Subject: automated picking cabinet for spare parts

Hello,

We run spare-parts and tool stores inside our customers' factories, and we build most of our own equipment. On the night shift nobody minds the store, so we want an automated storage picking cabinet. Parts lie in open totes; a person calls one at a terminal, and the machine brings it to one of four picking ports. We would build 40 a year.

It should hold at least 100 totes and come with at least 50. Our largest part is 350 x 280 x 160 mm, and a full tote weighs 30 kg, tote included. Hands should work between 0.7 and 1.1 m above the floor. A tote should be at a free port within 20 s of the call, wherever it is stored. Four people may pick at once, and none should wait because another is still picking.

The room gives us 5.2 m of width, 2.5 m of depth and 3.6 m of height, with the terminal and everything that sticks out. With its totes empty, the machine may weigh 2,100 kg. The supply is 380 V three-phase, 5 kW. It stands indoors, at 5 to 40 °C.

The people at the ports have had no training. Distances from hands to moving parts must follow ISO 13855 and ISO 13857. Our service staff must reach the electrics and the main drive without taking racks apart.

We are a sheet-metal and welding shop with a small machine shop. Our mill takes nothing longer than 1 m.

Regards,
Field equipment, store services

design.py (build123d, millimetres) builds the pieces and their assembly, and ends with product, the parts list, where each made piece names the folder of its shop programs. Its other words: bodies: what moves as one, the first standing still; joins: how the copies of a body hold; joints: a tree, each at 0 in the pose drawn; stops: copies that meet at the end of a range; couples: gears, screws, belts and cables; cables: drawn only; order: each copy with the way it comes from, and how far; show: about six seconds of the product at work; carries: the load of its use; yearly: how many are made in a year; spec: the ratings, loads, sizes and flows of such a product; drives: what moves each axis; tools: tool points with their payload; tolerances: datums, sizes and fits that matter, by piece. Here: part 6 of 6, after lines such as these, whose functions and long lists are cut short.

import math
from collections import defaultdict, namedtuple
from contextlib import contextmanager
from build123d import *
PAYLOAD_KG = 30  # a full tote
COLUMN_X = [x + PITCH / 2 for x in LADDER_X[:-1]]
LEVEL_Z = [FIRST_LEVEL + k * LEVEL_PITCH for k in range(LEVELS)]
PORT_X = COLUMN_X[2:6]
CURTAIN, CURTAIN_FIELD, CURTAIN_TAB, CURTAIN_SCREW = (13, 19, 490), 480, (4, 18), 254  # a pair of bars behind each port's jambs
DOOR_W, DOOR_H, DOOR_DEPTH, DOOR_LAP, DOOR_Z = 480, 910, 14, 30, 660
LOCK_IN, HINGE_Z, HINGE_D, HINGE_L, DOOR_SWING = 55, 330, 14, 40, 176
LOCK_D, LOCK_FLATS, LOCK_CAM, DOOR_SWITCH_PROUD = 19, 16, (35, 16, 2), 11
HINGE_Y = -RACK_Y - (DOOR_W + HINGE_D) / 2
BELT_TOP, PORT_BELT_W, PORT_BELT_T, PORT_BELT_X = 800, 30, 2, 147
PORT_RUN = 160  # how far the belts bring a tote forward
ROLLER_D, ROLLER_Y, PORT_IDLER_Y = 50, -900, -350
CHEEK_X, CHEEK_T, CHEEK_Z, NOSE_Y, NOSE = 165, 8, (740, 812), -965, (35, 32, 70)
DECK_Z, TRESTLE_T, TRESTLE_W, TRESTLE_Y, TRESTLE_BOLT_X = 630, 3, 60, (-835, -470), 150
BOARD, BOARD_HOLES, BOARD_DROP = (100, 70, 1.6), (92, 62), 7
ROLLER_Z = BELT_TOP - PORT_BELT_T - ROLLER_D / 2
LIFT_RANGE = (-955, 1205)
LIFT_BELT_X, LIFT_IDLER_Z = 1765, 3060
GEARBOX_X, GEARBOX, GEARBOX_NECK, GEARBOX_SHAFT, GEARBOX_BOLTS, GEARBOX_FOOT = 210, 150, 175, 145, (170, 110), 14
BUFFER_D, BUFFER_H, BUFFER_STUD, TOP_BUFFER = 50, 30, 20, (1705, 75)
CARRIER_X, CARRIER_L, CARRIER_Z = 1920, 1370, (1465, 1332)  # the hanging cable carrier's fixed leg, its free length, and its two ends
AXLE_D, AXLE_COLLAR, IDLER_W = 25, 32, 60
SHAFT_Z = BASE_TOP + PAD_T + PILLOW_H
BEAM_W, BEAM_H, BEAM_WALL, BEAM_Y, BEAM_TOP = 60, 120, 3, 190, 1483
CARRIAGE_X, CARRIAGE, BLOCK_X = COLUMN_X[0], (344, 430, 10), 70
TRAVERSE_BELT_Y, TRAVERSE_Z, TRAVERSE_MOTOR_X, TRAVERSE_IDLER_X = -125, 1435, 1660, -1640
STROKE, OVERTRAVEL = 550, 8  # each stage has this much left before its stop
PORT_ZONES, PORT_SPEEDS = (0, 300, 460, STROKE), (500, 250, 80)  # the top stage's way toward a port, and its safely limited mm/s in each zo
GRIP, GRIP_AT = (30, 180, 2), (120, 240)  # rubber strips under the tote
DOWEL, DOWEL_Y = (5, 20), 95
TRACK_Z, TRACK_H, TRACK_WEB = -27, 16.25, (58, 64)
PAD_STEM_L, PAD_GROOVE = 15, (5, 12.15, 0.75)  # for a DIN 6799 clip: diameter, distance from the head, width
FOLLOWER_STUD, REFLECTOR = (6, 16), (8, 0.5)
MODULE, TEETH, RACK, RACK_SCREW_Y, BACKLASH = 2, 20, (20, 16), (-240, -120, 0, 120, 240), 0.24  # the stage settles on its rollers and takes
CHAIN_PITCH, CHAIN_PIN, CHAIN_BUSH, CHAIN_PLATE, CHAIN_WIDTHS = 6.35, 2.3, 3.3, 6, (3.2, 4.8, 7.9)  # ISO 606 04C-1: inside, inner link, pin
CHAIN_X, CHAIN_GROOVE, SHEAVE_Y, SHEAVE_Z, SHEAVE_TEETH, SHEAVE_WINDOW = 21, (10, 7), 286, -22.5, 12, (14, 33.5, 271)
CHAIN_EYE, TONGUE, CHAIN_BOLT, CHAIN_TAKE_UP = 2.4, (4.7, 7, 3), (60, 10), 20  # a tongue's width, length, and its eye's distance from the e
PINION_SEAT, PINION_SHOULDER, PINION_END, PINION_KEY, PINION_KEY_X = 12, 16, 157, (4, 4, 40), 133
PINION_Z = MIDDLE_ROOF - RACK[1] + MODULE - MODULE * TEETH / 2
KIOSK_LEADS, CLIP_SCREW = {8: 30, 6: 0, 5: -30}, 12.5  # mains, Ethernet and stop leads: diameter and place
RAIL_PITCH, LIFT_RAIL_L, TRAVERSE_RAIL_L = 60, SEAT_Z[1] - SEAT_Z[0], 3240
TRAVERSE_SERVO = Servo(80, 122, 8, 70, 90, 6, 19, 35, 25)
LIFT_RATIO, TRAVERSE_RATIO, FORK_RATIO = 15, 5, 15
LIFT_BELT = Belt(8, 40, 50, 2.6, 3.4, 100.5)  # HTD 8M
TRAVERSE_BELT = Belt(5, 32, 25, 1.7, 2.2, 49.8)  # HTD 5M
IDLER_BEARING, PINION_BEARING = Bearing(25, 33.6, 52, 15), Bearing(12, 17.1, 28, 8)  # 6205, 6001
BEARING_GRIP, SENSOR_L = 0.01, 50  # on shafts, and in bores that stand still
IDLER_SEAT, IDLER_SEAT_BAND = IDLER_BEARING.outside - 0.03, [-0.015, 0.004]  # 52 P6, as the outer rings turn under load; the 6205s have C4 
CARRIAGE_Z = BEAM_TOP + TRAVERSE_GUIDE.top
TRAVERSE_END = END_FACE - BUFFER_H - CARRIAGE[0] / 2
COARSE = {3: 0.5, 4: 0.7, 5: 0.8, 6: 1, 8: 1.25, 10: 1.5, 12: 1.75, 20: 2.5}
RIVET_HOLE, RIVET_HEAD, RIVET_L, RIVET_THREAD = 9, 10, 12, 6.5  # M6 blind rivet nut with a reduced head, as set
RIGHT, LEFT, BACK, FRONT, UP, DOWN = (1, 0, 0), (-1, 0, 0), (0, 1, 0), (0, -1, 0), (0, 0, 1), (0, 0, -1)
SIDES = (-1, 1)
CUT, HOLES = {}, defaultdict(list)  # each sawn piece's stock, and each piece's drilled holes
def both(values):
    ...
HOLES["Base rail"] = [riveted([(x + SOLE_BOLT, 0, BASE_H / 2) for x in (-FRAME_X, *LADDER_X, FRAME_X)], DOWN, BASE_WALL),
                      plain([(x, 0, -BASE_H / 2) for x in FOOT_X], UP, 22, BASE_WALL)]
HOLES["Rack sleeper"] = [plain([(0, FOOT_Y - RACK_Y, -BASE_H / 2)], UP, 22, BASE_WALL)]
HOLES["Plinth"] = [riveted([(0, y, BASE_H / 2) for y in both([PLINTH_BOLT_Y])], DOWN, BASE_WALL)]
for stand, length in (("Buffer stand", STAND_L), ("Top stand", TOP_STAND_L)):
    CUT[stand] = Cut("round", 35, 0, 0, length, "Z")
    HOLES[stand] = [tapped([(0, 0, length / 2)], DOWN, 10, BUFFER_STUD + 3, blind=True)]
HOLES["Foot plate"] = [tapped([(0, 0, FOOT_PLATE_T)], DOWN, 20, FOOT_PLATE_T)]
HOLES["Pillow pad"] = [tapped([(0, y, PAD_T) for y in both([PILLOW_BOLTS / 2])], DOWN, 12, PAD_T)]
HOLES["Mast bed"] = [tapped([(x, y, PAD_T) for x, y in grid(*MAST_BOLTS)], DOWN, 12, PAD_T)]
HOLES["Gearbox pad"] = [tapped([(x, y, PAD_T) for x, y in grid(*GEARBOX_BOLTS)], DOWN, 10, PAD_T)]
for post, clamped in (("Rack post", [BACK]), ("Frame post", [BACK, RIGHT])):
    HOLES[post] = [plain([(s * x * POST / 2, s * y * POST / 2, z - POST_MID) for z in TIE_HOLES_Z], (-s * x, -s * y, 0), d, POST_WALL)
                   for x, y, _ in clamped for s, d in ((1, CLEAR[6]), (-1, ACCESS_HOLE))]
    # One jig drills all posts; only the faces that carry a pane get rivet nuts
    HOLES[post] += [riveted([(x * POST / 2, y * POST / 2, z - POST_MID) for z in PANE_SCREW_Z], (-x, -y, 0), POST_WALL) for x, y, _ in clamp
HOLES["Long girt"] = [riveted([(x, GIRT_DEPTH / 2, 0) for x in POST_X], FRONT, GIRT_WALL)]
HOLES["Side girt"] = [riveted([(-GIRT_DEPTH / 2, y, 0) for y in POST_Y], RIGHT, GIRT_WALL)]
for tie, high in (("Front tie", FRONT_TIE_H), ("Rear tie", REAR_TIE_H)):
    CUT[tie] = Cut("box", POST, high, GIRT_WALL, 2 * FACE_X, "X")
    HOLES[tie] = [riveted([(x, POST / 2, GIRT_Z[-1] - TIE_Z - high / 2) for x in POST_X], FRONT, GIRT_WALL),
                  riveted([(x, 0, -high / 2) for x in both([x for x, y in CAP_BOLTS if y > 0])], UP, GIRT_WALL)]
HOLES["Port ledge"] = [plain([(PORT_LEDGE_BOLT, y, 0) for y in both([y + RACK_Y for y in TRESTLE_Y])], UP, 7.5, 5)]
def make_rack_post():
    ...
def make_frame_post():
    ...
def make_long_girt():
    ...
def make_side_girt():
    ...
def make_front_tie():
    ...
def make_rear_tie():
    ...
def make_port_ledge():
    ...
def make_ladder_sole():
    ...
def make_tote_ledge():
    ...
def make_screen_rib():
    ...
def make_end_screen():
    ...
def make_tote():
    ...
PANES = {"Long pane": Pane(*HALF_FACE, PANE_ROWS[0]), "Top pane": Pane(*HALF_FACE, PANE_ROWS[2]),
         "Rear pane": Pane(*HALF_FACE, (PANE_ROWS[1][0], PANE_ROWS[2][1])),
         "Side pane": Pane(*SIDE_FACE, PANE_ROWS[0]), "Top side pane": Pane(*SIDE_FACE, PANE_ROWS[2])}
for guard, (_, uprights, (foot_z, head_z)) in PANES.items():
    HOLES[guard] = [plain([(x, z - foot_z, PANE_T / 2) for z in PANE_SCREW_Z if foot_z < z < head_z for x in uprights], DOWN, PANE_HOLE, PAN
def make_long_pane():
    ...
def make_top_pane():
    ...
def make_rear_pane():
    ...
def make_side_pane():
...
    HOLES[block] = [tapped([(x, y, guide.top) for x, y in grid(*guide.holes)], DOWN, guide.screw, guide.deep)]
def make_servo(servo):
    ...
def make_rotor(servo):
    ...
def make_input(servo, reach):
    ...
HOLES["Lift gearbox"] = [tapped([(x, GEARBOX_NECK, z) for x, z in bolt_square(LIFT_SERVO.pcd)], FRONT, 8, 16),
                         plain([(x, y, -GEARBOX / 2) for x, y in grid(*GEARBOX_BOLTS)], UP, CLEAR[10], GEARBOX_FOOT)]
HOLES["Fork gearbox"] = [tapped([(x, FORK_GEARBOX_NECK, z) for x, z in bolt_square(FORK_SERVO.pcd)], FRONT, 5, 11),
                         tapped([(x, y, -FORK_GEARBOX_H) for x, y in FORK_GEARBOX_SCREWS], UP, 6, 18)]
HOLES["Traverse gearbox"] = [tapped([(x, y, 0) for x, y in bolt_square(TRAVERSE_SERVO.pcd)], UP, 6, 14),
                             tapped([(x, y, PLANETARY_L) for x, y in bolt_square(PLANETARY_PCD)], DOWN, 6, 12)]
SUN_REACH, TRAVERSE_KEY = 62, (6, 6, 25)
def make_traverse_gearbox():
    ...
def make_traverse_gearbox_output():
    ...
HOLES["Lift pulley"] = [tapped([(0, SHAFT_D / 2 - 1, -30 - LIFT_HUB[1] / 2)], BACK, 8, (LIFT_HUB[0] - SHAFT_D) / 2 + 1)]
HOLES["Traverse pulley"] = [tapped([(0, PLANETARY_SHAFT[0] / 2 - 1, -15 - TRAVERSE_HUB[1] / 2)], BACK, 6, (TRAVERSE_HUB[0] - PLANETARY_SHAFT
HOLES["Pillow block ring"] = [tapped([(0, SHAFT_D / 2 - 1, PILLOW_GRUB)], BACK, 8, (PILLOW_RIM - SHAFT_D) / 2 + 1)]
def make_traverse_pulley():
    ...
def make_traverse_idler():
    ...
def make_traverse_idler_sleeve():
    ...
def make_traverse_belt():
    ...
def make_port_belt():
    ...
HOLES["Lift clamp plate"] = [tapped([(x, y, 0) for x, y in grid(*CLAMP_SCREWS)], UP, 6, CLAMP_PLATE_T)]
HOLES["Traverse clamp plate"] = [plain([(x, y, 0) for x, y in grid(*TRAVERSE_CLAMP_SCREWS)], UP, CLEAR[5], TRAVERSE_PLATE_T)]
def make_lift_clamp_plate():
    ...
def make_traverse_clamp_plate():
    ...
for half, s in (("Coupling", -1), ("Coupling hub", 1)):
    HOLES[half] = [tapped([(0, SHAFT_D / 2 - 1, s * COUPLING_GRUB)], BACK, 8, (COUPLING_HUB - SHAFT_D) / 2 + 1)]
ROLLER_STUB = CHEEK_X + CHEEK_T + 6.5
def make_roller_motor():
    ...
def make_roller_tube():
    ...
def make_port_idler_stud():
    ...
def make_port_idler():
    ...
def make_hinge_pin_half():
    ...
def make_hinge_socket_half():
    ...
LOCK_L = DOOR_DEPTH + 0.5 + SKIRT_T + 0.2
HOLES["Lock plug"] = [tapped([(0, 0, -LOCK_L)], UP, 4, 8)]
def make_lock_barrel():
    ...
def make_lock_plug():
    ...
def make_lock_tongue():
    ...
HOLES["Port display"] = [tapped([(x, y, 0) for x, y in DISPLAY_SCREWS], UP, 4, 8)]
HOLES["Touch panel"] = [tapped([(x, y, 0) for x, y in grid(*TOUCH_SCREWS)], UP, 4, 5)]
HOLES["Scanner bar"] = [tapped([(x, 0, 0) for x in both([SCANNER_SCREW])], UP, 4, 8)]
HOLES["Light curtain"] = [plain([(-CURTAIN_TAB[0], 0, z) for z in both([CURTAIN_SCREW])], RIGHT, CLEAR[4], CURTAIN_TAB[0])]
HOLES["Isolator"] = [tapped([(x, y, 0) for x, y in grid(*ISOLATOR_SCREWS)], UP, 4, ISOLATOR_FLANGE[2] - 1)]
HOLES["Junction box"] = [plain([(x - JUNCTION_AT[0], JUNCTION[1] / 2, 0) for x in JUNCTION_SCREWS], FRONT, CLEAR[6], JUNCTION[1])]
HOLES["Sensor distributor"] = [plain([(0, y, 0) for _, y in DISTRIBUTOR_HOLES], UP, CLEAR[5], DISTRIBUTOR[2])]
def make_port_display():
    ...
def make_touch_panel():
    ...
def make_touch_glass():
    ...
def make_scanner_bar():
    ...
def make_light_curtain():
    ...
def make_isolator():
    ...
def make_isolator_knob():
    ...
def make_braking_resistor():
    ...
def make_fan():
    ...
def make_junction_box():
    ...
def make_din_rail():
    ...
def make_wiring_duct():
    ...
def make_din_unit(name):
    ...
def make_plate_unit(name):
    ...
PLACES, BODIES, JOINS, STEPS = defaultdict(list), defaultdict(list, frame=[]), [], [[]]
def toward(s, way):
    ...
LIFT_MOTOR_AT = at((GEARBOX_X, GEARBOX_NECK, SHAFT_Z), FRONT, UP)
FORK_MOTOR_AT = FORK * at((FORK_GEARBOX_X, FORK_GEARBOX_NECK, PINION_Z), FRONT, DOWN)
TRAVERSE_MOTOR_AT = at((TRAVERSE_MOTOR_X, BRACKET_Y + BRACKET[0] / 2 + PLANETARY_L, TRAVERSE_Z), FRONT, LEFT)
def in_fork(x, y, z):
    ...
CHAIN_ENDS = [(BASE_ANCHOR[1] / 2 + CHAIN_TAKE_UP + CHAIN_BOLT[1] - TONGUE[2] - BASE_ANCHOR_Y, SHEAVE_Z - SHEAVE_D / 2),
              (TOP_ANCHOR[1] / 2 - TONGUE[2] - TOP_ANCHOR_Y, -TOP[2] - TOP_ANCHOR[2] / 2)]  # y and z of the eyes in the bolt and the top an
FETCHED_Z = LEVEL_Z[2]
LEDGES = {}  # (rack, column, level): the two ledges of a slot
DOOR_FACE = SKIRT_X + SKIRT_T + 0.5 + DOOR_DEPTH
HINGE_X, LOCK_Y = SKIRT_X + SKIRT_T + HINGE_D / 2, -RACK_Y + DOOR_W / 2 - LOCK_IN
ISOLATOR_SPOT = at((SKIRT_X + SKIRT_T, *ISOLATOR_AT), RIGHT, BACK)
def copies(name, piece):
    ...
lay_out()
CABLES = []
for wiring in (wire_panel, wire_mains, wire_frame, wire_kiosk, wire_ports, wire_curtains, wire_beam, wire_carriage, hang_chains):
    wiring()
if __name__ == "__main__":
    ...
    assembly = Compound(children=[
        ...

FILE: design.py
        *copies("Traverse gearbox input", make_input(TRAVERSE_SERVO, SUN_REACH)),  # Traverse gearbox input
        *copies("Traverse gearbox", make_traverse_gearbox()),  # Traverse gearbox
        *copies("Traverse gearbox output", make_traverse_gearbox_output()),  # Traverse gearbox output
        *copies("Traverse rotor", make_rotor(TRAVERSE_SERVO)),  # Traverse rotor
        *copies("Traverse motor", make_servo(TRAVERSE_SERVO)),  # Traverse motor
        *copies("Motor bracket", make_motor_bracket()),  # Motor bracket
        *copies("Traverse pulley", make_traverse_pulley()),  # Traverse pulley
        *copies("Idler clevis", make_idler_clevis()),  # Idler clevis
        *copies("Traverse idler", make_traverse_idler()),  # Traverse idler
        *copies("Traverse idler sleeve", make_traverse_idler_sleeve()),  # Traverse idler sleeve
        *copies("Traverse clamp", make_traverse_clamp()),  # Traverse clamp
        *copies("Traverse belt", make_traverse_belt()),  # Traverse belt
        *copies("Traverse clamp plate", make_traverse_clamp_plate()),  # Traverse clamp plate
        *copies("Lift clamp", make_lift_clamp()),  # Lift clamp
        *copies("Lift clamp plate", make_lift_clamp_plate()),  # Lift clamp plate
        *copies("Draw rod", make_draw_rod()),  # Draw rod
        *copies("Block shim", make_block_shim()),  # Block shim
        *copies("Carrier block", make_carrier_block()),  # Carrier block
        *copies("Lift carrier", make_carrier_end("Lift")),  # Lift carrier
        *copies("Lift carrier end", make_carrier_end("Lift")),  # Lift carrier end
        *copies("Junction box", make_junction_box()),  # Junction box
        *copies("Ladder sole", make_ladder_sole()),  # Ladder sole
        *copies("Frame post", make_frame_post()),  # Frame post
        *copies("Rack post", make_rack_post()),  # Rack post
        *copies("Tote ledge", make_tote_ledge()),  # Tote ledge
        *copies("Port ledge", make_port_ledge()),  # Port ledge
        *copies("Front tie", make_front_tie()),  # Front tie
        *copies("Rear tie", make_rear_tie()),  # Rear tie
        *copies("End screen", make_end_screen()),  # End screen
        *copies("Screen rib", make_screen_rib()),  # Screen rib
        *copies("Tote", make_tote()),  # Tote
        *copies("Side girt", make_side_girt()),  # Side girt
        *copies("Long girt", make_long_girt()),  # Long girt
        *copies("Tube plug", make_tube_plug()),  # Tube plug
        *copies("Roller motor", make_roller_motor()),  # Roller motor
        *copies("Roller tube", make_roller_tube()),  # Roller tube
        *copies("Conveyor cheek", make_conveyor_cheek()),  # Conveyor cheek
        *copies("Belt bed", make_belt_bed()),  # Belt bed
        *copies("Nose block", make_nose_block()),  # Nose block
        *copies("Port idler stud", make_port_idler_stud()),  # Port idler stud
        *copies("Port idler", make_port_idler()),  # Port idler
        *copies("Port belt", make_port_belt()),  # Port belt
        *copies("Trestle", make_trestle()),  # Trestle
        *copies("Port pan", make_port_pan()),  # Port pan
        *copies("Board standoff", make_board_standoff()),  # Board standoff
        *copies("Port board", make_port_board()),  # Port board
        *copies("Photo-eye", make_sensor()),  # Photo-eye
        *copies("Muting sensor", make_sensor()),  # Muting sensor
        *copies("Box floor", make_box_floor()),  # Box floor
        *copies("Box shell", make_box_shell()),  # Box shell
        *copies("Back bar", make_back_bar()),  # Back bar
        *copies("Box roof", make_box_roof()),  # Box roof
        *copies("Roof grommet", make_mast_grommet()),  # Roof grommet
        *copies("Fan", make_fan()),  # Fan
        *copies("Entry grommet", make_entry_grommet()),  # Entry grommet
        *copies("Cable gland", make_cable_gland()),  # Cable gland
        *copies("Back plate", make_back_plate()),  # Back plate
        *copies("DIN rail", make_din_rail()),  # DIN rail
        *copies("Wiring duct", make_wiring_duct()),  # Wiring duct
        *copies("Breaker bank", make_din_unit("Breaker bank")),  # Breaker bank
        *copies("Contactor", make_din_unit("Contactor")),  # Contactor
        *copies("Power supply", make_din_unit("Power supply")),  # Power supply
        *copies("Controller", make_din_unit("Controller")),  # Controller
        *copies("Safety relay", make_din_unit("Safety relay")),  # Safety relay
        *copies("Network switch", make_din_unit("Network switch")),  # Network switch
        *copies("Terminal strip", make_din_unit("Terminal strip")),  # Terminal strip
        *copies("Mains filter", make_plate_unit("Mains filter")),  # Mains filter
        *copies("Lift drive", make_plate_unit("Lift drive")),  # Lift drive
        *copies("Traverse drive", make_plate_unit("Traverse drive")),  # Traverse drive
        *copies("Fork drive", make_plate_unit("Fork drive")),  # Fork drive
        *copies("Braking resistor", make_braking_resistor()),  # Braking resistor
        *copies("Port panel", make_port_panel()),  # Port panel
        *copies("Long skirt rail", make_long_skirt_rail()),  # Long skirt rail
        *copies("Stiffener", make_stiffener()),  # Stiffener
        *copies("Mullion", make_mullion()),  # Mullion
        *copies("Port display", make_port_display()),  # Port display
        *copies("Light curtain", make_light_curtain()),  # Light curtain
        *copies("Edge trim", make_edge_trim()),  # Edge trim
        *copies("End panel", make_end_panel()),  # End panel
        *copies("Short skirt rail", make_short_skirt_rail()),  # Short skirt rail
        *copies("Rear panel", make_rear_panel()),  # Rear panel
        *copies("Hatch cover", make_hatch_cover()),  # Hatch cover
        *copies("Side panel", make_side_panel()),  # Side panel
        *copies("Isolator panel", make_isolator_panel()),  # Isolator panel
        *copies("Isolator", make_isolator()),  # Isolator
        *copies("Isolator knob", make_isolator_knob()),  # Isolator knob
        *copies("Side skirt rail", make_side_skirt_rail()),  # Side skirt rail
        *copies("Hinge pin half", make_hinge_pin_half()),  # Hinge pin half
        *copies("Stop button", make_stop_button()),  # Stop button
        *copies("Reset button", make_reset_button()),  # Reset button
        *copies("Door switch", make_sensor()),  # Door switch
        *copies("Service door", make_service_door()),  # Service door
        *copies("Earth stud", make_earth_stud()),  # Earth stud
        *copies("Hinge socket half", make_hinge_socket_half()),  # Hinge socket half
        *copies("Lock barrel", make_lock_barrel()),  # Lock barrel
        *copies("Lock plug", make_lock_plug()),  # Lock plug
        *copies("Lock tongue", make_lock_tongue()),  # Lock tongue
        *copies("Long pane", make_long_pane()),  # Long pane
        *copies("Top pane", make_top_pane()),  # Top pane
        *copies("Rear pane", make_rear_pane()),  # Rear pane
        *copies("Side pane", make_side_pane()),  # Side pane
        *copies("Top side pane", make_top_side_pane()),  # Top side pane
        *copies("Pane washer", make_washer("Pane washer")),  # Pane washer
        *copies("Pane screw", make_button_screw(6, 20)),  # Pane screw
        *copies("Kiosk base", make_kiosk_base()),  # Kiosk base
        *copies("Kiosk stop side", make_kiosk_stop_side()),  # Kiosk stop side
        *copies("Kiosk side", make_kiosk_side()),  # Kiosk side
        *copies("Kiosk front", make_kiosk_front()),  # Kiosk front
        *copies("Kiosk bar", make_kiosk_bar()),  # Kiosk bar
        *copies("Kiosk stop cheek", make_kiosk_stop_cheek()),  # Kiosk stop cheek
        *copies("Kiosk cheek", make_kiosk_cheek()),  # Kiosk cheek
        *copies("Touch panel", make_touch_panel()),  # Touch panel
        *copies("Touch glass", make_touch_glass()),  # Touch glass
        *copies("Scanner bar", make_scanner_bar()),  # Scanner bar
        *copies("Cable clip 8", make_cable_clip(8)),  # Cable clip 8
        *copies("Cable clip 6", make_cable_clip(6)),  # Cable clip 6
        *copies("Cable clip 5", make_cable_clip(5)),  # Cable clip 5
        *copies("Kiosk back", make_kiosk_back()),  # Kiosk back
        *copies("Button screw M4x35", make_button_screw(4, 35)),  # Button screw M4x35
        *copies("Button screw M4x6", make_button_screw(4, 6)),  # Button screw M4x6
        *copies("Button screw M4x8", make_button_screw(4, 8)),  # Button screw M4x8
        *copies("Button screw M5x10", make_button_screw(5, 10)),  # Button screw M5x10
        *copies("Button screw M5x12", make_button_screw(5, 12)),  # Button screw M5x12
        *copies("Button screw M5x8", make_button_screw(5, 8)),  # Button screw M5x8
        *copies("Button screw M6x10", make_button_screw(6, 10)),  # Button screw M6x10
        *copies("Button screw M6x16", make_button_screw(6, 16)),  # Button screw M6x16
        *copies("Button screw M6x20", make_button_screw(6, 20)),  # Button screw M6x20
        *copies("Cap screw M10x20", make_cap_screw(10, 20)),  # Cap screw M10x20
        *copies("Cap screw M10x30", make_cap_screw(10, 30)),  # Cap screw M10x30
        *copies("Cap screw M10x55", make_cap_screw(10, 55)),  # Cap screw M10x55
        *copies("Cap screw M12x35", make_cap_screw(12, 35)),  # Cap screw M12x35
        *copies("Cap screw M12x40", make_cap_screw(12, 40)),  # Cap screw M12x40
        *copies("Cap screw M3x8", make_cap_screw(3, 8)),  # Cap screw M3x8
        *copies("Cap screw M4x35", make_cap_screw(4, 35)),  # Cap screw M4x35
        *copies("Cap screw M5x16", make_cap_screw(5, 16)),  # Cap screw M5x16
        *copies("Cap screw M5x18", make_cap_screw(5, 18)),  # Cap screw M5x18
        *copies("Cap screw M5x25", make_cap_screw(5, 25)),  # Cap screw M5x25
        *copies("Cap screw M5x30", make_cap_screw(5, 30)),  # Cap screw M5x30
        *copies("Cap screw M5x70", make_cap_screw(5, 70)),  # Cap screw M5x70
        *copies("Cap screw M6x100", make_cap_screw(6, 100)),  # Cap screw M6x100
        *copies("Cap screw M6x12", make_cap_screw(6, 12)),  # Cap screw M6x12
        *copies("Cap screw M6x16", make_cap_screw(6, 16)),  # Cap screw M6x16
        *copies("Cap screw M6x20", make_cap_screw(6, 20)),  # Cap screw M6x20
        *copies("Cap screw M6x22", make_cap_screw(6, 22)),  # Cap screw M6x22
        *copies("Cap screw M6x25", make_cap_screw(6, 25)),  # Cap screw M6x25
        *copies("Cap screw M6x30", make_cap_screw(6, 30)),  # Cap screw M6x30
        *copies("Cap screw M6x45", make_cap_screw(6, 45)),  # Cap screw M6x45
        *copies("Cap screw M8x25", make_cap_screw(8, 25)),  # Cap screw M8x25
        *copies("Cap screw M8x30", make_cap_screw(8, 30)),  # Cap screw M8x30
        *copies("Cap screw M8x40", make_cap_screw(8, 40)),  # Cap screw M8x40
        *copies("Countersunk screw M4x12", make_countersunk_screw(4, 12)),  # Countersunk screw M4x12

        *copies("Countersunk screw M4x16", make_countersunk_screw(4, 16)),  # Countersunk screw M4x16
        *copies("Countersunk screw M5x16", make_countersunk_screw(5, 16)),  # Countersunk screw M5x16
        *copies("Earth lock washer", make_washer("Earth lock washer")),  # Earth lock washer
        *copies("Gland nut", make_nut("Gland nut")),  # Gland nut
        *copies("Large washer M10", make_washer("Large washer M10")),  # Large washer M10
        *copies("Large washer M4", make_washer("Large washer M4")),  # Large washer M4
        *copies("Large washer M6", make_washer("Large washer M6")),  # Large washer M6
        *copies("Lock nut", make_nut("Lock nut")),  # Lock nut
        *copies("Lock washer M10", make_washer("Lock washer M10")),  # Lock washer M10
        *copies("Nut M10", make_nut("Nut M10")),  # Nut M10
        *copies("Nut M5", make_nut("Nut M5")),  # Nut M5
        *copies("Nut M6", make_nut("Nut M6")),  # Nut M6
        *copies("Nut M8", make_nut("Nut M8")),  # Nut M8
        *copies("Nyloc nut M4", make_nut("Nyloc nut M4")),  # Nyloc nut M4
        *copies("Set screw M6x8", make_set_screw(6, 8)),  # Set screw M6x8
        *copies("Set screw M8x12", make_set_screw(8, 12)),  # Set screw M8x12
        *copies("Set screw M8x8", make_set_screw(8, 8)),  # Set screw M8x8
        *copies("Stop button nut", make_nut("Stop button nut")),  # Stop button nut
        *copies("Thin nut M10", make_nut("Thin nut M10")),  # Thin nut M10
        *copies("Thin nut M12x1", make_nut("Thin nut M12x1")),  # Thin nut M12x1
        *copies("Thin nut M20", make_nut("Thin nut M20")),  # Thin nut M20
        *copies("Thin nut M6", make_nut("Thin nut M6")),  # Thin nut M6
        *copies("Washer M12", make_washer("Washer M12")),  # Washer M12
        *copies("Washer M5", make_washer("Washer M5")),  # Washer M5
        *copies("Washer M6", make_washer("Washer M6")),  # Washer M6
        *copies("Washer M8", make_washer("Washer M8")),  # Washer M8
    ])


# ======== Materials, finishes and what is bought

STEEL, SHEET, ALLOY = "mild steel S235", "steel DC01", "aluminium 6061-T6"
WHITE, GREY, DARK = "#dcdde2 paint", "#c4c7d1 paint", "#3a3d42 paint"
MADE = {
    (STEEL, "#8d9097 paint"): ["Base rail", "Aisle sleeper", "Rack sleeper", "Plinth", "Cable trunk", "Buffer stand", "Foot plate", "Pillow pad", "Mast bed", "Gearbox pad"],
    (STEEL, WHITE): ["Rack post", "Frame post", "Long girt", "Side girt", "Front tie", "Rear tie", "Port ledge", "Ladder sole", "Tote ledge", "Trestle"],
    (STEEL, GREY): ["Long skirt rail", "Short skirt rail", "Side skirt rail", "Stiffener", "Mullion", "Screen rib", "Back bar", "Box floor", "Box roof"],
    (SHEET, GREY): ["Port panel", "Rear panel", "End panel", "Side panel", "Isolator panel", "Hatch cover", "Service door", "End screen", "Box shell"],
    (SHEET, "zinc steel"): ["Block shim"],
    (STEEL, DARK): ["Mast", "Rail seat", "Lift rail pad", "Mast foot", "Mast cap", "Top stand", "Beam tube", "Traverse rail pad",
                    "Beam tie", "Carrier tray", "End plate", "Level lug", "Carrier lug", "Tote guide", "Port pan"],
    ("structural steel S355", DARK): ["Long torque tube", "Short torque tube", "Shaft stub"],
    ("steel C45", "blackened steel"): ["Idler axle", "Fork rack", "Top anchor", "Base anchor"],
    ("alloy steel 42CrMo4", "blackened steel"): ["Fork pinion"],
    (ALLOY, "aluminium"): ["Lift idler", "Idler spacer", "Lift clamp", "Motor bracket", "Idler clevis", "Traverse clamp", "Sensor angle", "Carrier block"],
    (ALLOY, "black anodised aluminium"): ["Conveyor cheek", "Carriage plate", "Base cheek", "Top cheek", "Fork plate"],
    ("aluminium 7075-T6", "dark grey anodised aluminium"): ["Middle stage"],
    ("acetal (POM)", "black plastic"): ["Nose block", "Belt bed", "Side pad", "Guide strip"],
    (STEEL, "#bdbbc0 paint"): ["Kiosk base", "Kiosk bar"],
    (SHEET, "#bdbbc0 paint"): ["Kiosk front", "Kiosk back", "Kiosk side", "Kiosk stop side"],
    ("acrylic", "#dcdde2 plastic"): ["Kiosk cheek", "Kiosk stop cheek"],
    (STEEL, "zinc steel"): ["Back plate"],
    ("PP", "#e0a232 plastic"): ["Tote"],
    ("FR4", "green"): ["Port board"],
    ("PC", "clear"): list(PANES),
}


def male(d, start, end, pitch=None):
    return [{"male": True, "d": d, "pitch": pitch or COARSE[d], "from": [0, 0, start], "to": [0, 0, end]}]


def female(d, start, end, pitch):
    return [{**male(d, start, end, pitch)[0], "male": False}]


def taps(piece):
    return [{"male": False, "d": h.d, "pitch": h.pitch, "from": list(p), "to": list(Vector(p) + Vector(h.along) * h.depth)}
            for h in HOLES.get(piece, []) if h.pitch for p in h.points]


def bought(name, material, finish, grams, *pieces, threads=(), **more):
    """One entry for each piece of a bought unit, with the threads of its tapped holes."""
    entries = {}
    for piece, weight in zip(pieces, grams):
        found = taps(piece) + (list(threads) if piece == pieces[0] else [])
        entries[piece] = {"bought": name, "material": material, "finish": finish, "grams": weight, **({"threads": found} if found else {}), **more}
    return entries


STANDARDS = {"Cap": "ISO4762", "Button": "ISO7380", "Countersunk": "ISO10642", "Set": "ISO4026"}
SENSOR_THREAD = male(12, -0.5, 6 - SENSOR_L, 1)
CHAIN_LINKS = round((2 * SHEAVE_Y - CHAIN_ENDS[0][0] - CHAIN_ENDS[1][0]) / CHAIN_PITCH + SHEAVE_TEETH / 2) - 2  # odd: a connecting link at each end
BOUGHT = {
    **{name: {"bought": f"{STANDARDS[name.split()[0]]} {name.split()[-1]}"} for name in PLACES if " screw M" in name},
    **{name: {"bought": f"{'ISO4035' if name.startswith('Thin') else 'ISO4032'} {name.split()[-1]}"} for name in NUTS if " M" in name},
    **{f"Washer M{d}": {"bought": f"ISO7089 M{d}"} for d in (5, 6, 8)},
    "Nyloc nut M4": {"bought": "ISO10511 M4"}, "Pad clip": {"bought": f"DIN6799 {PAD_GROOVE[0]}"},
    "Earth screw": {"bought": "ISO7380 M5x10"}, "Stop screw": {"bought": "ISO4762 M4x8"},
    "Pane screw": {"bought": "ISO7380 M6x20", "finish": WHITE},
    "Stop pin with thread lock": {"bought": "ISO4026 M6x10"}, "Dowel": {"bought": f"ISO2338 {DOWEL[0]}x{DOWEL[1]}"},
    "Draw rod": {"bought": f"ROD M10x{DRAW_ROD_L}"}, "Board standoff": {"bought": f"STANDOFF M3x{BOARD_DROP + TRESTLE_T}"},
    **{f"{use} bearing {race} ring": {"bought": f"BEARING {size}"} for use, size in (("Idler", 6205), ("Pinion", 6001)) for race in ("inner", "outer")},
    **bought("blind rivet nut M6, small countersunk head, grip 0.5 to 3, as set", "steel", "zinc steel", [3.4], "Rivet nut", threads=female(6, RIVET_THREAD - RIVET_L, -RIVET_L, 1)),
    **bought(f"chain anchor bolt M5 x {CHAIN_BOLT[0]} for roller chain 04C-1", "steel", "blackened steel", [11], "Chain bolt", threads=male(5, 0, -CHAIN_BOLT[0])),
    **bought(f"roller chain ISO 606 04C-1, {CHAIN_LINKS} links, 3.5 kN breaking", "steel", "blackened steel", [38], "Fork chain"),
    **bought("connecting link with clip for roller chain 04C-1", "steel", "blackened steel", [1], "Connecting link"),
    **bought(f"self-adhesive anti-slip strip, rubber NBR, {GRIP[0]} x {GRIP[2]}, {GRIP[1]} long", "rubber NBR", "black rubber", [15], "Grip strip"),
    **bought("push-on edge trim for 1.5 mm sheet, with steel clip core", "PVC", "#dcdde2 plastic", [20], "Edge trim"),
    **bought("weld stud ISO13918 PT M5 x 12", "steel", "copper", [2], "Earth stud", threads=male(5, STUD_FLANGE, STUD_L)),
    **bought("levelling epoxy resin for rail seats", "resin", DARK, [210], "Lift rail bed"),
    **bought("levelling epoxy resin for rail seats", "resin", DARK, [255], "Traverse rail bed"),
    **bought(f"cable carrier 57 wide inside, bend radius 75, {CARRIER_L} long between its ends, with its fixed end and strain relief", "PA6-GF30", "black plastic", [30], "Lift carrier"),
    **bought("moving end with strain relief for cable carrier 57", "PA6-GF30", "black plastic", [28], "Lift carrier end"),
    **bought("gliding cable carrier 34 wide inside, bend radius 55, 3250 long, with its fixed end and strain relief", "PA6-GF30", "black plastic", [26], "Traverse carrier"),
    **bought("moving end with strain relief for cable carrier 34", "PA6-GF30", "black plastic", [25], "Traverse carrier end"),
    **bought("self-adhesive reflector dot 8", "PET", "white plastic", [0.1], "Centre reflector"),
    **bought("push-in rubber cable bush, hole 20, bore 15, wall 3", "rubber", "black rubber", [2, 2], "Mast grommet", "Roof grommet"),
    **{f"Cable clip {d}": {"bought": f"rubber-lined cable clamp {d}, for one M5 screw", "material": "steel", "finish": "zinc steel", "grams": 5} for d in KIOSK_LEADS},
    **bought("heavy washer DIN7349 M12, 30 x 6", "steel", "zinc steel", [27], "Washer M12"),
    **bought("spring lock washer DIN127 B M10", "spring steel", "zinc steel", [2.5], "Lock washer M10"),
    **bought("serrated lock washer DIN6798 A M5", "steel", "zinc steel", [0.3], "Earth lock washer"),
    **bought("ring lug DIN46234 M5, 2.5 mm2", "copper", "tin", [1.5], "Earth lug"),
    **bought("large washer ISO7093 M10, 30 x 2.5", "steel", "zinc steel", [12], "Large washer M10"),
    **bought("large washer ISO7093 M6, 18 x 1.6", "steel", "zinc steel", [2.8], "Large washer M6"),
    **bought("penny washer M6, 25 x 1.5, coated white", "steel", WHITE, [5.4], "Pane washer"),
    **bought("large washer ISO7093 M4, 12 x 1", "steel", "zinc steel", [0.8], "Large washer M4"),
    **bought("parallel key DIN6885 A 10 x 8 x 50", "steel C45", "bright steel", [30], "Shaft key"),
    **bought("parallel key DIN6885 A {} x {} x {}".format(*PINION_KEY), "steel C45", "bright steel", [4.9], "Pinion key"),
    **bought("levelling foot M20 x 80, base 90, 2000 kg", "steel", "zinc steel", [650], "Levelling foot", threads=male(20, 32, 110)),
    **bought("polyurethane stop buffer 50 x 30, stud M10 x 20", "rubber", "black rubber", [110], "Buffer", threads=male(10, 0, -BUFFER_STUD)),
    **bought("ribbed tube end bumper 50 x 30", "LDPE", "black plastic", [26], "Tube plug"),
    **bought(f"profile rail 25, {LIFT_RAIL_L} long", "bearing steel", "ground steel", [8600], "Lift rail"),
    **bought("profile rail block 25, interchangeable, with wipers, 26.5 kN", "bearing steel", "ground steel", [510], "Lift rail block"),
    **bought(f"profile rail 20, {TRAVERSE_RAIL_L} long", "bearing steel", "ground steel", [7150], "Traverse rail"),
    **bought("profile rail block 20, interchangeable, with wipers, 17.8 kN", "bearing steel", "ground steel", [300], "Traverse rail block"),
    **bought("AC servo motor 400 V 3 kW, 3000 rpm, 9.5 N m, with 20 N m spring brake and multi-turn absolute safety encoder", "steel", "black paint", [9500, 3500], "Lift motor", "Lift rotor"),
    **bought("AC servo motor 400 V 750 W, 3000 rpm, 2.4 N m, with 3.2 N m spring brake and multi-turn absolute encoder", "steel", "black paint", [2700, 750], "Traverse motor", "Traverse rotor"),
    **bought("AC servo motor 400 V 400 W, 3000 rpm, 1.27 N m, with 1.3 N m spring brake and multi-turn absolute safety encoder", "steel", "black paint", [1280, 380], "Fork motor", "Fork rotor"),
    **bought("bevel gearbox 15:1, 300 N m, input clamp hub, two keyed output shafts 35, lip seals", "cast iron", "#5a6068 paint", [15300, 360, 4300], "Lift gearbox", "Lift gearbox input", "Lift gearbox output"),
    **bought("planetary gearbox 80, 5:1, 50 N m, input clamp hub, keyed shaft 20", "steel", "bright steel", [1700, 150, 400], "Traverse gearbox", "Traverse gearbox input", "Traverse gearbox output"),
    **bought("right-angle hypoid gearbox 60, 15:1, 40 N m, input clamp hub, keyed hollow shaft 12", "aluminium", "aluminium", [1200, 90, 260], "Fork gearbox", "Fork gearbox input", "Fork gearbox output"),
    **bought("curved-tooth gear coupling, one half rigid, 600 N m, bores 35 with keyways and set screws", "steel", "blackened steel", [2050, 1000], "Coupling", "Coupling hub"),
    **bought("pillow block UCP207, shaft 35, sealed ball bearing 25.7 kN", "cast iron", "green paint", [1384, 216], "Pillow block", "Pillow block ring"),
    **bought("timing pulley HTD 8M, 40 teeth, 50 mm belt, bore 35, keyway", "steel", "blackened steel", [3300], "Lift pulley"),
    **bought("timing pulley HTD 5M, 32 teeth, 25 mm belt, bore 20, keyway", "aluminium", "aluminium", [150], "Traverse pulley"),
    **bought("toothed idler HTD 5M, 32 teeth, 25 mm belt, on sealed ball bearings, bore 10", "aluminium", "aluminium", [120, 80], "Traverse idler", "Traverse idler sleeve"),
    **bought("timing belt HTD 8M, 50 wide, polyurethane with steel cords, open, 19 kN breaking", "rubber", "black rubber", [2000], "Lift belt", flexible=True),
    **bought("timing belt HTD 5M, 25 wide, polyurethane with steel cords, open", "rubber", "black rubber", [800], "Traverse belt", flexible=True),
    **bought("endless flat conveyor belt 30 x 2, polyurethane on a low-friction fabric back", "rubber", "#d9722a rubber", [90], "Port belt", flexible=True),
    **bought("belt clamp plate HTD 8M 50", "aluminium", "aluminium", [200], "Lift clamp plate"),
    **bought("belt clamp plate HTD 5M 25", "aluminium", "aluminium", [60], "Traverse clamp plate"),
    **bought("sealed cam follower KR16, stud M6, 3.1 kN", "bearing steel", "bright steel", [19], "Cam follower", threads=male(6, -8, -FOLLOWER_STUD[1])),
    **bought("idler sprocket 04C-1, 12 teeth, on needle rollers, stud M5", "bearing steel", "bright steel", [28], "Chain sheave", threads=male(5, 0, -6)),
    **bought("drive roller 50, brushless motor 24 V 50 W with 21:1 planetary gear, Hall encoder and built-in driver with torque and speed limits, 2.5 N m", "steel", "#94969b paint", [1200, 700], "Roller motor", "Roller tube",
             threads=male(12, CHEEK_X, ROLLER_STUB, 1) + male(12, -CHEEK_X, -ROLLER_STUB, 1)),
    **bought("crowned idler roller 50 x 32 on sealed ball bearings, stud M10", "steel", "zinc steel", [130, 120], "Port idler stud", "Port idler", threads=male(10, 0, -CHEEK_T - 6)),
    **bought("weld-on hinge 80, pin half", "mild steel S235", GREY, [50], "Hinge pin half"),
    **bought("weld-on hinge 80, socket half", "mild steel S235", GREY, [40], "Hinge socket half"),
    **bought("cam lock 19 x 16 with key", "zinc", "chrome", [18, 14], "Lock barrel", "Lock plug", threads=male(LOCK_D, 0, 0.2 - LOCK_L, 1)),
    **bought("cam lock nut M19 x 1", "steel", "zinc steel", [4], "Lock nut", threads=female(19, 0, 4, 1)),
    **bought("cam lock tongue 35", "steel", "zinc steel", [10], "Lock tongue"),
    **bought("emergency stop button 22 mm, 40 mm head, twist release, 2 NC", "PA6", "red plastic", [60], "Stop button", threads=male(22, 0, -48, 1.5)),
    **bought("flush push button 22 mm, 1 NO", "PA6", "blue plastic", [35], "Reset button", threads=male(22, 0, -48, 1.5)),
    **bought("enclosed main switch 3 poles 400 V 25 A, flush mounted, padlockable knob, earth and neutral terminals, two cord grips", "PC V0", "yellow plastic", [420, 40], "Isolator", "Isolator knob"),
    **bought("braking resistor 50 ohm 500 W in a touch guard, with thermal switch", "steel", "zinc steel", [1500], "Braking resistor"),
    **bought("fan 120 x 25, 24 V 4 W, 135 m3/h", "PBT-GF30", "black plastic", [170], "Fan"),
    **bought("cable gland M25 x 1.5 with cord grip", "PA6", "grey plastic", [16], "Cable gland", threads=male(25, 0, -9, 1.5)),
    **bought("gland nut M25 x 1.5", "PA6", "grey plastic", [3], "Gland nut", threads=female(25, 0, 6, 1.5)),
    **bought("edge grommet for 1.5 mm sheet", "rubber", "black rubber", [12], "Entry grommet"),
    **bought("panel nut M22 x 1.5", "PA6", "black plastic", [3], "Stop button nut", threads=female(22, 0, 6, 1.5)),
    **{piece: entry for name, piece in (("photoelectric limit sensor M12, 24 V", "Limit sensor"), ("photoelectric sensor M12, 24 V", "Slack belt sensor"),
                                        ("laser slot sensor M12, 24 V", "Slot sensor"), ("retro-reflective sensor M12, 24 V, narrow beam", "Fork centre sensor"),
                                        ("diffuse photo-eye M12, 24 V", "Photo-eye"), ("diffuse photo-eye M12, 24 V", "Muting sensor"),
                                        ("diffuse photo-eye M12, 24 V", "Tote sensor"), ("laser sensor M12, 24 V, range 300", "Overhang sensor"),
                                        ("inductive safety sensor M12, 24 V, two channels", "Door switch"))
       for entry in bought(name, "brass", "nickel", [30], piece, threads=SENSOR_THREAD).values()},
    **bought(f"slim safety light curtain bar 24 V, type 4, 14 mm resolution, field {CURTAIN_FIELD}, 10 ms, cascadable, with blanking and partial muting", "aluminium", "black anodised aluminium", [220], "Light curtain"),
    **bought("8 inch pick display 24 V 5 W, RS-485", "ABS", "#1d2124 plastic", [500], "Port display"),
    **bought("21 inch touch panel PC 230 V 60 W", "aluminium", "#a3a2a8 paint", [5500], "Touch panel"),
    **bought("21 inch touch panel PC 230 V 60 W", "glass", "#f1f1f8 paint", [1050], "Touch glass"),
    **bought("bar code scanner and card reader bar, USB 5 V", "ABS", "#6c747c plastic", [900], "Scanner bar"),
    **bought("junction box with servo and bus couplers", "aluminium", DARK, [1200], "Junction box"),
    **bought("sensor distributor 24 V, eight M12 sockets, fieldbus", "PBT-GF30", "black plastic", [200], "Sensor distributor"),
    **bought("top hat rail 35 x 7.5, EN 60715", "steel", "zinc steel", [120], "DIN rail"),
    **bought("slotted wiring duct 25 x 40", "PVC", "grey plastic", [90], "Wiring duct"),
    **{piece: entry for name, finish, grams, piece in (
        ("circuit breakers 400 V 16 A and 230 V 6 A, DIN rail clip", "white plastic", 700, "Breaker bank"),
        ("safety contactor 4 poles 400 V 18 A, coil 24 V, DIN rail clip", "grey plastic", 500, "Contactor"),
        ("power supply 400 V to 24 V 20 A 480 W, DIN rail clip", "aluminium", 1400, "Power supply"),
        ("PLC 24 V with motion bus, RS-485 and 32 inputs and outputs, DIN rail clip", "dark grey plastic", 600, "Controller"),
        ("programmable safety relay 24 V, 10 ms, two-channel inputs, monitored reset, timed outputs, DIN rail clip", "yellow plastic", 300, "Safety relay"),
        ("Ethernet switch 24 V, 5 ports, DIN rail clip", "blue plastic", 250, "Network switch"),
        ("terminal strip, 48 ways with earth terminals and 24 V fuse terminals, DIN rail clip", "grey plastic", 700, "Terminal strip"),
        ("mains filter 3 phases 400 V 16 A", "aluminium", 900, "Mains filter"),
        ("servo drive 400 V 3 kW, 9 A, 27 A peak, safe stop in 5 ms, safely limited speed, safe position and torque off, brake output", "dark grey plastic", 2800, "Lift drive"),
        ("servo drive 400 V 750 W, 2.6 A, 8 A peak, safe stop and torque off, brake output", "dark grey plastic", 1400, "Traverse drive"),
        ("servo drive 400 V 400 W, 1.5 A, 4.5 A peak, safe stop in 5 ms, safely limited speed, safe position and torque off, brake output", "dark grey plastic", 1100, "Fork drive"))
       for entry in bought(name, "PC V0", finish, [grams], piece).values()},
}
PIECES = {**{name: {"folder": name.lower().replace(" ", "_"), "material": material, "finish": finish} for (material, finish), names in MADE.items() for name in names}, **BOUGHT}
PIECES["Mast"]["threads"] = taps("Mast")
PIECES["Isolator knob"]["finish"] = "red plastic"


# ======== Motion

def slide(name, on, moves, point, axis, ends, **more):
    return {"name": name, "type": "slide", "on": on, "moves": moves, "at": list(point), "axis": list(axis), "range": list(ends), **more}


def hinge(name, on, point, axis, **more):
    return {"name": name, "type": "hinge", "on": on, "moves": more.pop("moves", name), "at": list(point), "axis": list(axis), **more}


TRAVERSE_RANGE = (-TRAVERSE_END - CARRIAGE_X, TRAVERSE_END - CARRIAGE_X)
LIFT_LEAD, TRAVERSE_LEAD, FORK_LEAD = LIFT_BELT.pitch * LIFT_BELT.teeth, TRAVERSE_BELT.pitch * TRAVERSE_BELT.teeth, math.pi * MODULE * TEETH
NAMED_SIDES = list(zip(SIDES, ("left", "right")))
PORTS = list(enumerate(PORT_X, 1))
LIFTED = 25  # carries a tote 12 clear of the ledges' lips
LOADED = {"tote": -STROKE}
PORT_LIFT = BELT_TOP - FETCHED_Z
AT_PORT = {"lift": PORT_LIFT + LIFTED, "traverse": PORT_X[-1] - CARRIAGE_X}  # a tote leaves the guards through a port only

JOINTS = [
    slide("lift", "frame", "beam", (0, 0, BEAM_TOP), UP, LIFT_RANGE, after=LOADED),
    slide("traverse", "beam", "carriage", (CARRIAGE_X, 0, CARRIAGE_Z), RIGHT, TRAVERSE_RANGE, after=LOADED),
    slide("fork", "carriage", "middle stage", in_fork(0, 0, TRACK_Z), BACK, both([FORK_END])),
    slide("fork top", "middle stage", "top stage", in_fork(0, 0, TRACK_Z), BACK, both([FORK_END])),
    slide("tote", "top stage", "tote", (CARRIAGE_X, STROKE, FETCHED_Z), BACK, (-4 * STROKE, 0), loose=True, after=AT_PORT),
    hinge("lift shaft", "frame", (GEARBOX_X, 0, SHAFT_Z), RIGHT),
    hinge("lift rotor", "frame", LIFT_MOTOR_AT.position, BACK),
    *[hinge(f"{side} lift idler", "frame", (s * LIFT_BELT_X, 0, LIFT_IDLER_Z), RIGHT) for s, side in NAMED_SIDES],
    hinge("traverse pulley", "beam", (TRAVERSE_MOTOR_X, TRAVERSE_BELT_Y, TRAVERSE_Z), BACK),
    hinge("traverse rotor", "beam", TRAVERSE_MOTOR_AT.position, BACK),
    hinge("traverse idler", "beam", (TRAVERSE_IDLER_X, TRAVERSE_BELT_Y, TRAVERSE_Z), BACK),
    hinge("fork pinion", "carriage", in_fork(0, 0, PINION_Z), RIGHT),
    hinge("fork rotor", "carriage", FORK_MOTOR_AT.position, BACK),
    *[hinge(f"port {n}", "frame", (x, ROLLER_Y, ROLLER_Z), RIGHT, moves=f"port {n} roller") for n, x in PORTS],
    *[hinge(f"port {n} {side} idler", "frame", (x + s * PORT_BELT_X, PORT_IDLER_Y, ROLLER_Z), RIGHT) for n, x in PORTS for s, side in NAMED_SIDES],
    *[hinge(f"{side} door", "frame", (s * HINGE_X, HINGE_Y, DOOR_Z), toward(s, DOWN), range=[0, DOOR_SWING], after={f"{side} lock": 180}, holds_by="hand")
      for s, side in NAMED_SIDES],
    *[hinge(f"{side} lock", f"{side} door", (s * DOOR_FACE, LOCK_Y, DOOR_Z), RIGHT, holds_by=[f"Lock barrel-{k}", f"Lock plug-{k}"]) for k, (s, side) in enumerate(NAMED_SIDES, 1)],
    hinge("isolator", "frame", ISOLATOR_SPOT.position, RIGHT, range=[0, 90], holds_by=["Isolator-1", "Isolator knob-1"]),
]
COUPLES = [
    {"follows": "lift shaft", "drive": "lift", "ratio": -360 / LIFT_LEAD, "between": ["Lift pulley-2", "Lift clamp plate-4"], "belt": "Lift belt-2"},
    *[{"follows": f"{side} lift idler", "drive": "lift shaft", "between": [f"Lift idler-{k}", f"Lift pulley-{k}"], "belt": f"Lift belt-{k}"} for k, (_, side) in enumerate(NAMED_SIDES, 1)],
    {"follows": "traverse pulley", "drive": "traverse", "ratio": 360 / TRAVERSE_LEAD, "between": ["Traverse pulley-1", "Traverse clamp plate-1"], "belt": "Traverse belt-1"},
    {"follows": "traverse idler", "drive": "traverse pulley", "between": ["Traverse idler-1", "Traverse pulley-1"], "belt": "Traverse belt-1"},
    {"follows": "fork pinion", "drive": "fork", "ratio": -360 / FORK_LEAD, "between": ["Fork pinion-1", "Fork rack-1"]},
    {"follows": "fork top", "drive": "fork", "ratio": 1, "cable": True},
    *[{"follows": f"{axis.lower()} rotor", "drive": shaft, "ratio": ratio, "between": [f"{axis} gearbox input-1", f"{axis} gearbox output-1"], "unit": True}
      for axis, shaft, ratio in (("Lift", "lift shaft", LIFT_RATIO), ("Traverse", "traverse pulley", TRAVERSE_RATIO), ("Fork", "fork pinion", FORK_RATIO))],
    *[{"follows": f"port {n} {side} idler", "drive": f"port {n}", "between": [f"Port idler-{2 * n - 1 + k}", f"Roller tube-{n}"], "belt": f"Port belt-{2 * n - 1 + k}"}
      for n, _ in PORTS for k, (_, side) in enumerate(NAMED_SIDES)],
]
STOPS = [
    {"joint": "lift", "at": LIFT_RANGE[0], "between": ["Beam tube-1", "Buffer-1"]},
    {"joint": "lift", "at": LIFT_RANGE[1], "between": ["End plate-1", "Buffer-5"]},
    *[{"joint": "traverse", "at": end, "between": ["Carriage plate-1", f"Buffer-{k}"]} for end, k in zip(TRAVERSE_RANGE, (9, 10))],
    *[{"joint": "fork", "at": end, "between": ["Middle stage-1", "Stop screw-1"]} for end in both([FORK_END])],
    *[{"joint": "fork top", "at": end, "between": ["Stop pin with thread lock-1", "Middle stage-1"]} for end in both([FORK_END])],
]


def servo_drive(joint, axis, motor_torque, ratio, gearbox_torque, lead, speed, **more):
    """The force that a servo gives on its slide through 92% efficient gearing; its peak is three times that, or what the gearbox bears."""
    torque = 0.92 * motor_torque * ratio
    rated, peak = (round(newton_metres * 2000 * math.pi / lead, -1) for newton_metres in (torque, min(3 * torque, gearbox_torque)))
    return {"joint": joint, "by": [f"{axis} motor-1", f"{axis} rotor-1"], "rated": rated, "peak": peak, "speed": speed, **more}


PORT_LEGS = [(near, far, (far - near) / speed) for near, far, speed in zip(PORT_ZONES, PORT_ZONES[1:], PORT_SPEEDS)]
PORT_TURN = {f"port {len(PORTS)}": round(math.degrees(PORT_RUN / (ROLLER_D / 2 + PORT_BELT_T / 2)))}
SHOW = [
    {"move": {"fork": STROKE / 2, "tote": -STROKE}, "seconds": 0.9},
    {"move": {"lift": LIFTED}, "seconds": 0.3},
    {"move": {"fork": 0}, "seconds": 1.1},
    {"move": AT_PORT, "seconds": 2},
    *[{"move": {"fork": -far / 2}, "seconds": seconds, "steady": True} for _, far, seconds in PORT_LEGS],
    {"move": {"lift": PORT_LIFT}, "seconds": LIFTED / PORT_SPEEDS[-1], "steady": True},
    *[{"move": {"fork": -near / 2, "tote": near - 2 * STROKE - PORT_RUN, **PORT_TURN}, "seconds": seconds, "steady": True} for near, _, seconds in reversed(PORT_LEGS)],
]

product = {
    "name": "Automated tote storage cabinet with lifting beam, telescopic fork and four picking ports",
    "yearly": 40,
    "pieces": PIECES,
    "bodies": dict(BODIES),
    "joins": JOINS,
    "joints": JOINTS,
    "couples": COUPLES,
    "stops": STOPS,
    "drives": [servo_drive("lift", "Lift", 9.5, LIFT_RATIO, 300, LIFT_LEAD, 1000, brake=True),
               servo_drive("traverse", "Traverse", 2.4, TRAVERSE_RATIO, 50, TRAVERSE_LEAD, 1500, brake=True),
               servo_drive("fork", "Fork", 1.27, FORK_RATIO, 40, FORK_LEAD, 415, brake=True),
               *[{"joint": f"port {n}", "by": [f"Roller motor-{n}", f"Roller tube-{n}"], "rated": 2.5, "peak": 2.5, "speed": 550} for n, _ in PORTS]],  # 550 degrees a second move the belts at 250 mm/s
    "tools": [{"on": "Fork plate-1", "at": list(in_fork(0, 0, 0)), "payload_kg": PAYLOAD_KG}],
    "carries": [{"on": on, "newtons": 10 * PAYLOAD_KG} for on in (["Fork plate-1"], LEDGES[1, COLUMN_X[0], LEVEL_Z[-1]])],
    # The cheeks are screwed down in line on the pinion's bearings; then the dowel holes are reamed through plate and cheek.
    "tolerances": {"together": [["Carriage plate", "Base cheek"]],
                   "Lift idler": {"features": [{"at": [IDLER_SEAT / 2, 0, z], "size": IDLER_SEAT_BAND} for z in both([(IDLER_W - IDLER_BEARING.width) / 2])]}},
    "cables": CABLES,
    "order": STEPS[0],
    "show": SHOW,
    "spec": {"grams": 1660000, "volts": 380, "watts": 5000},
}
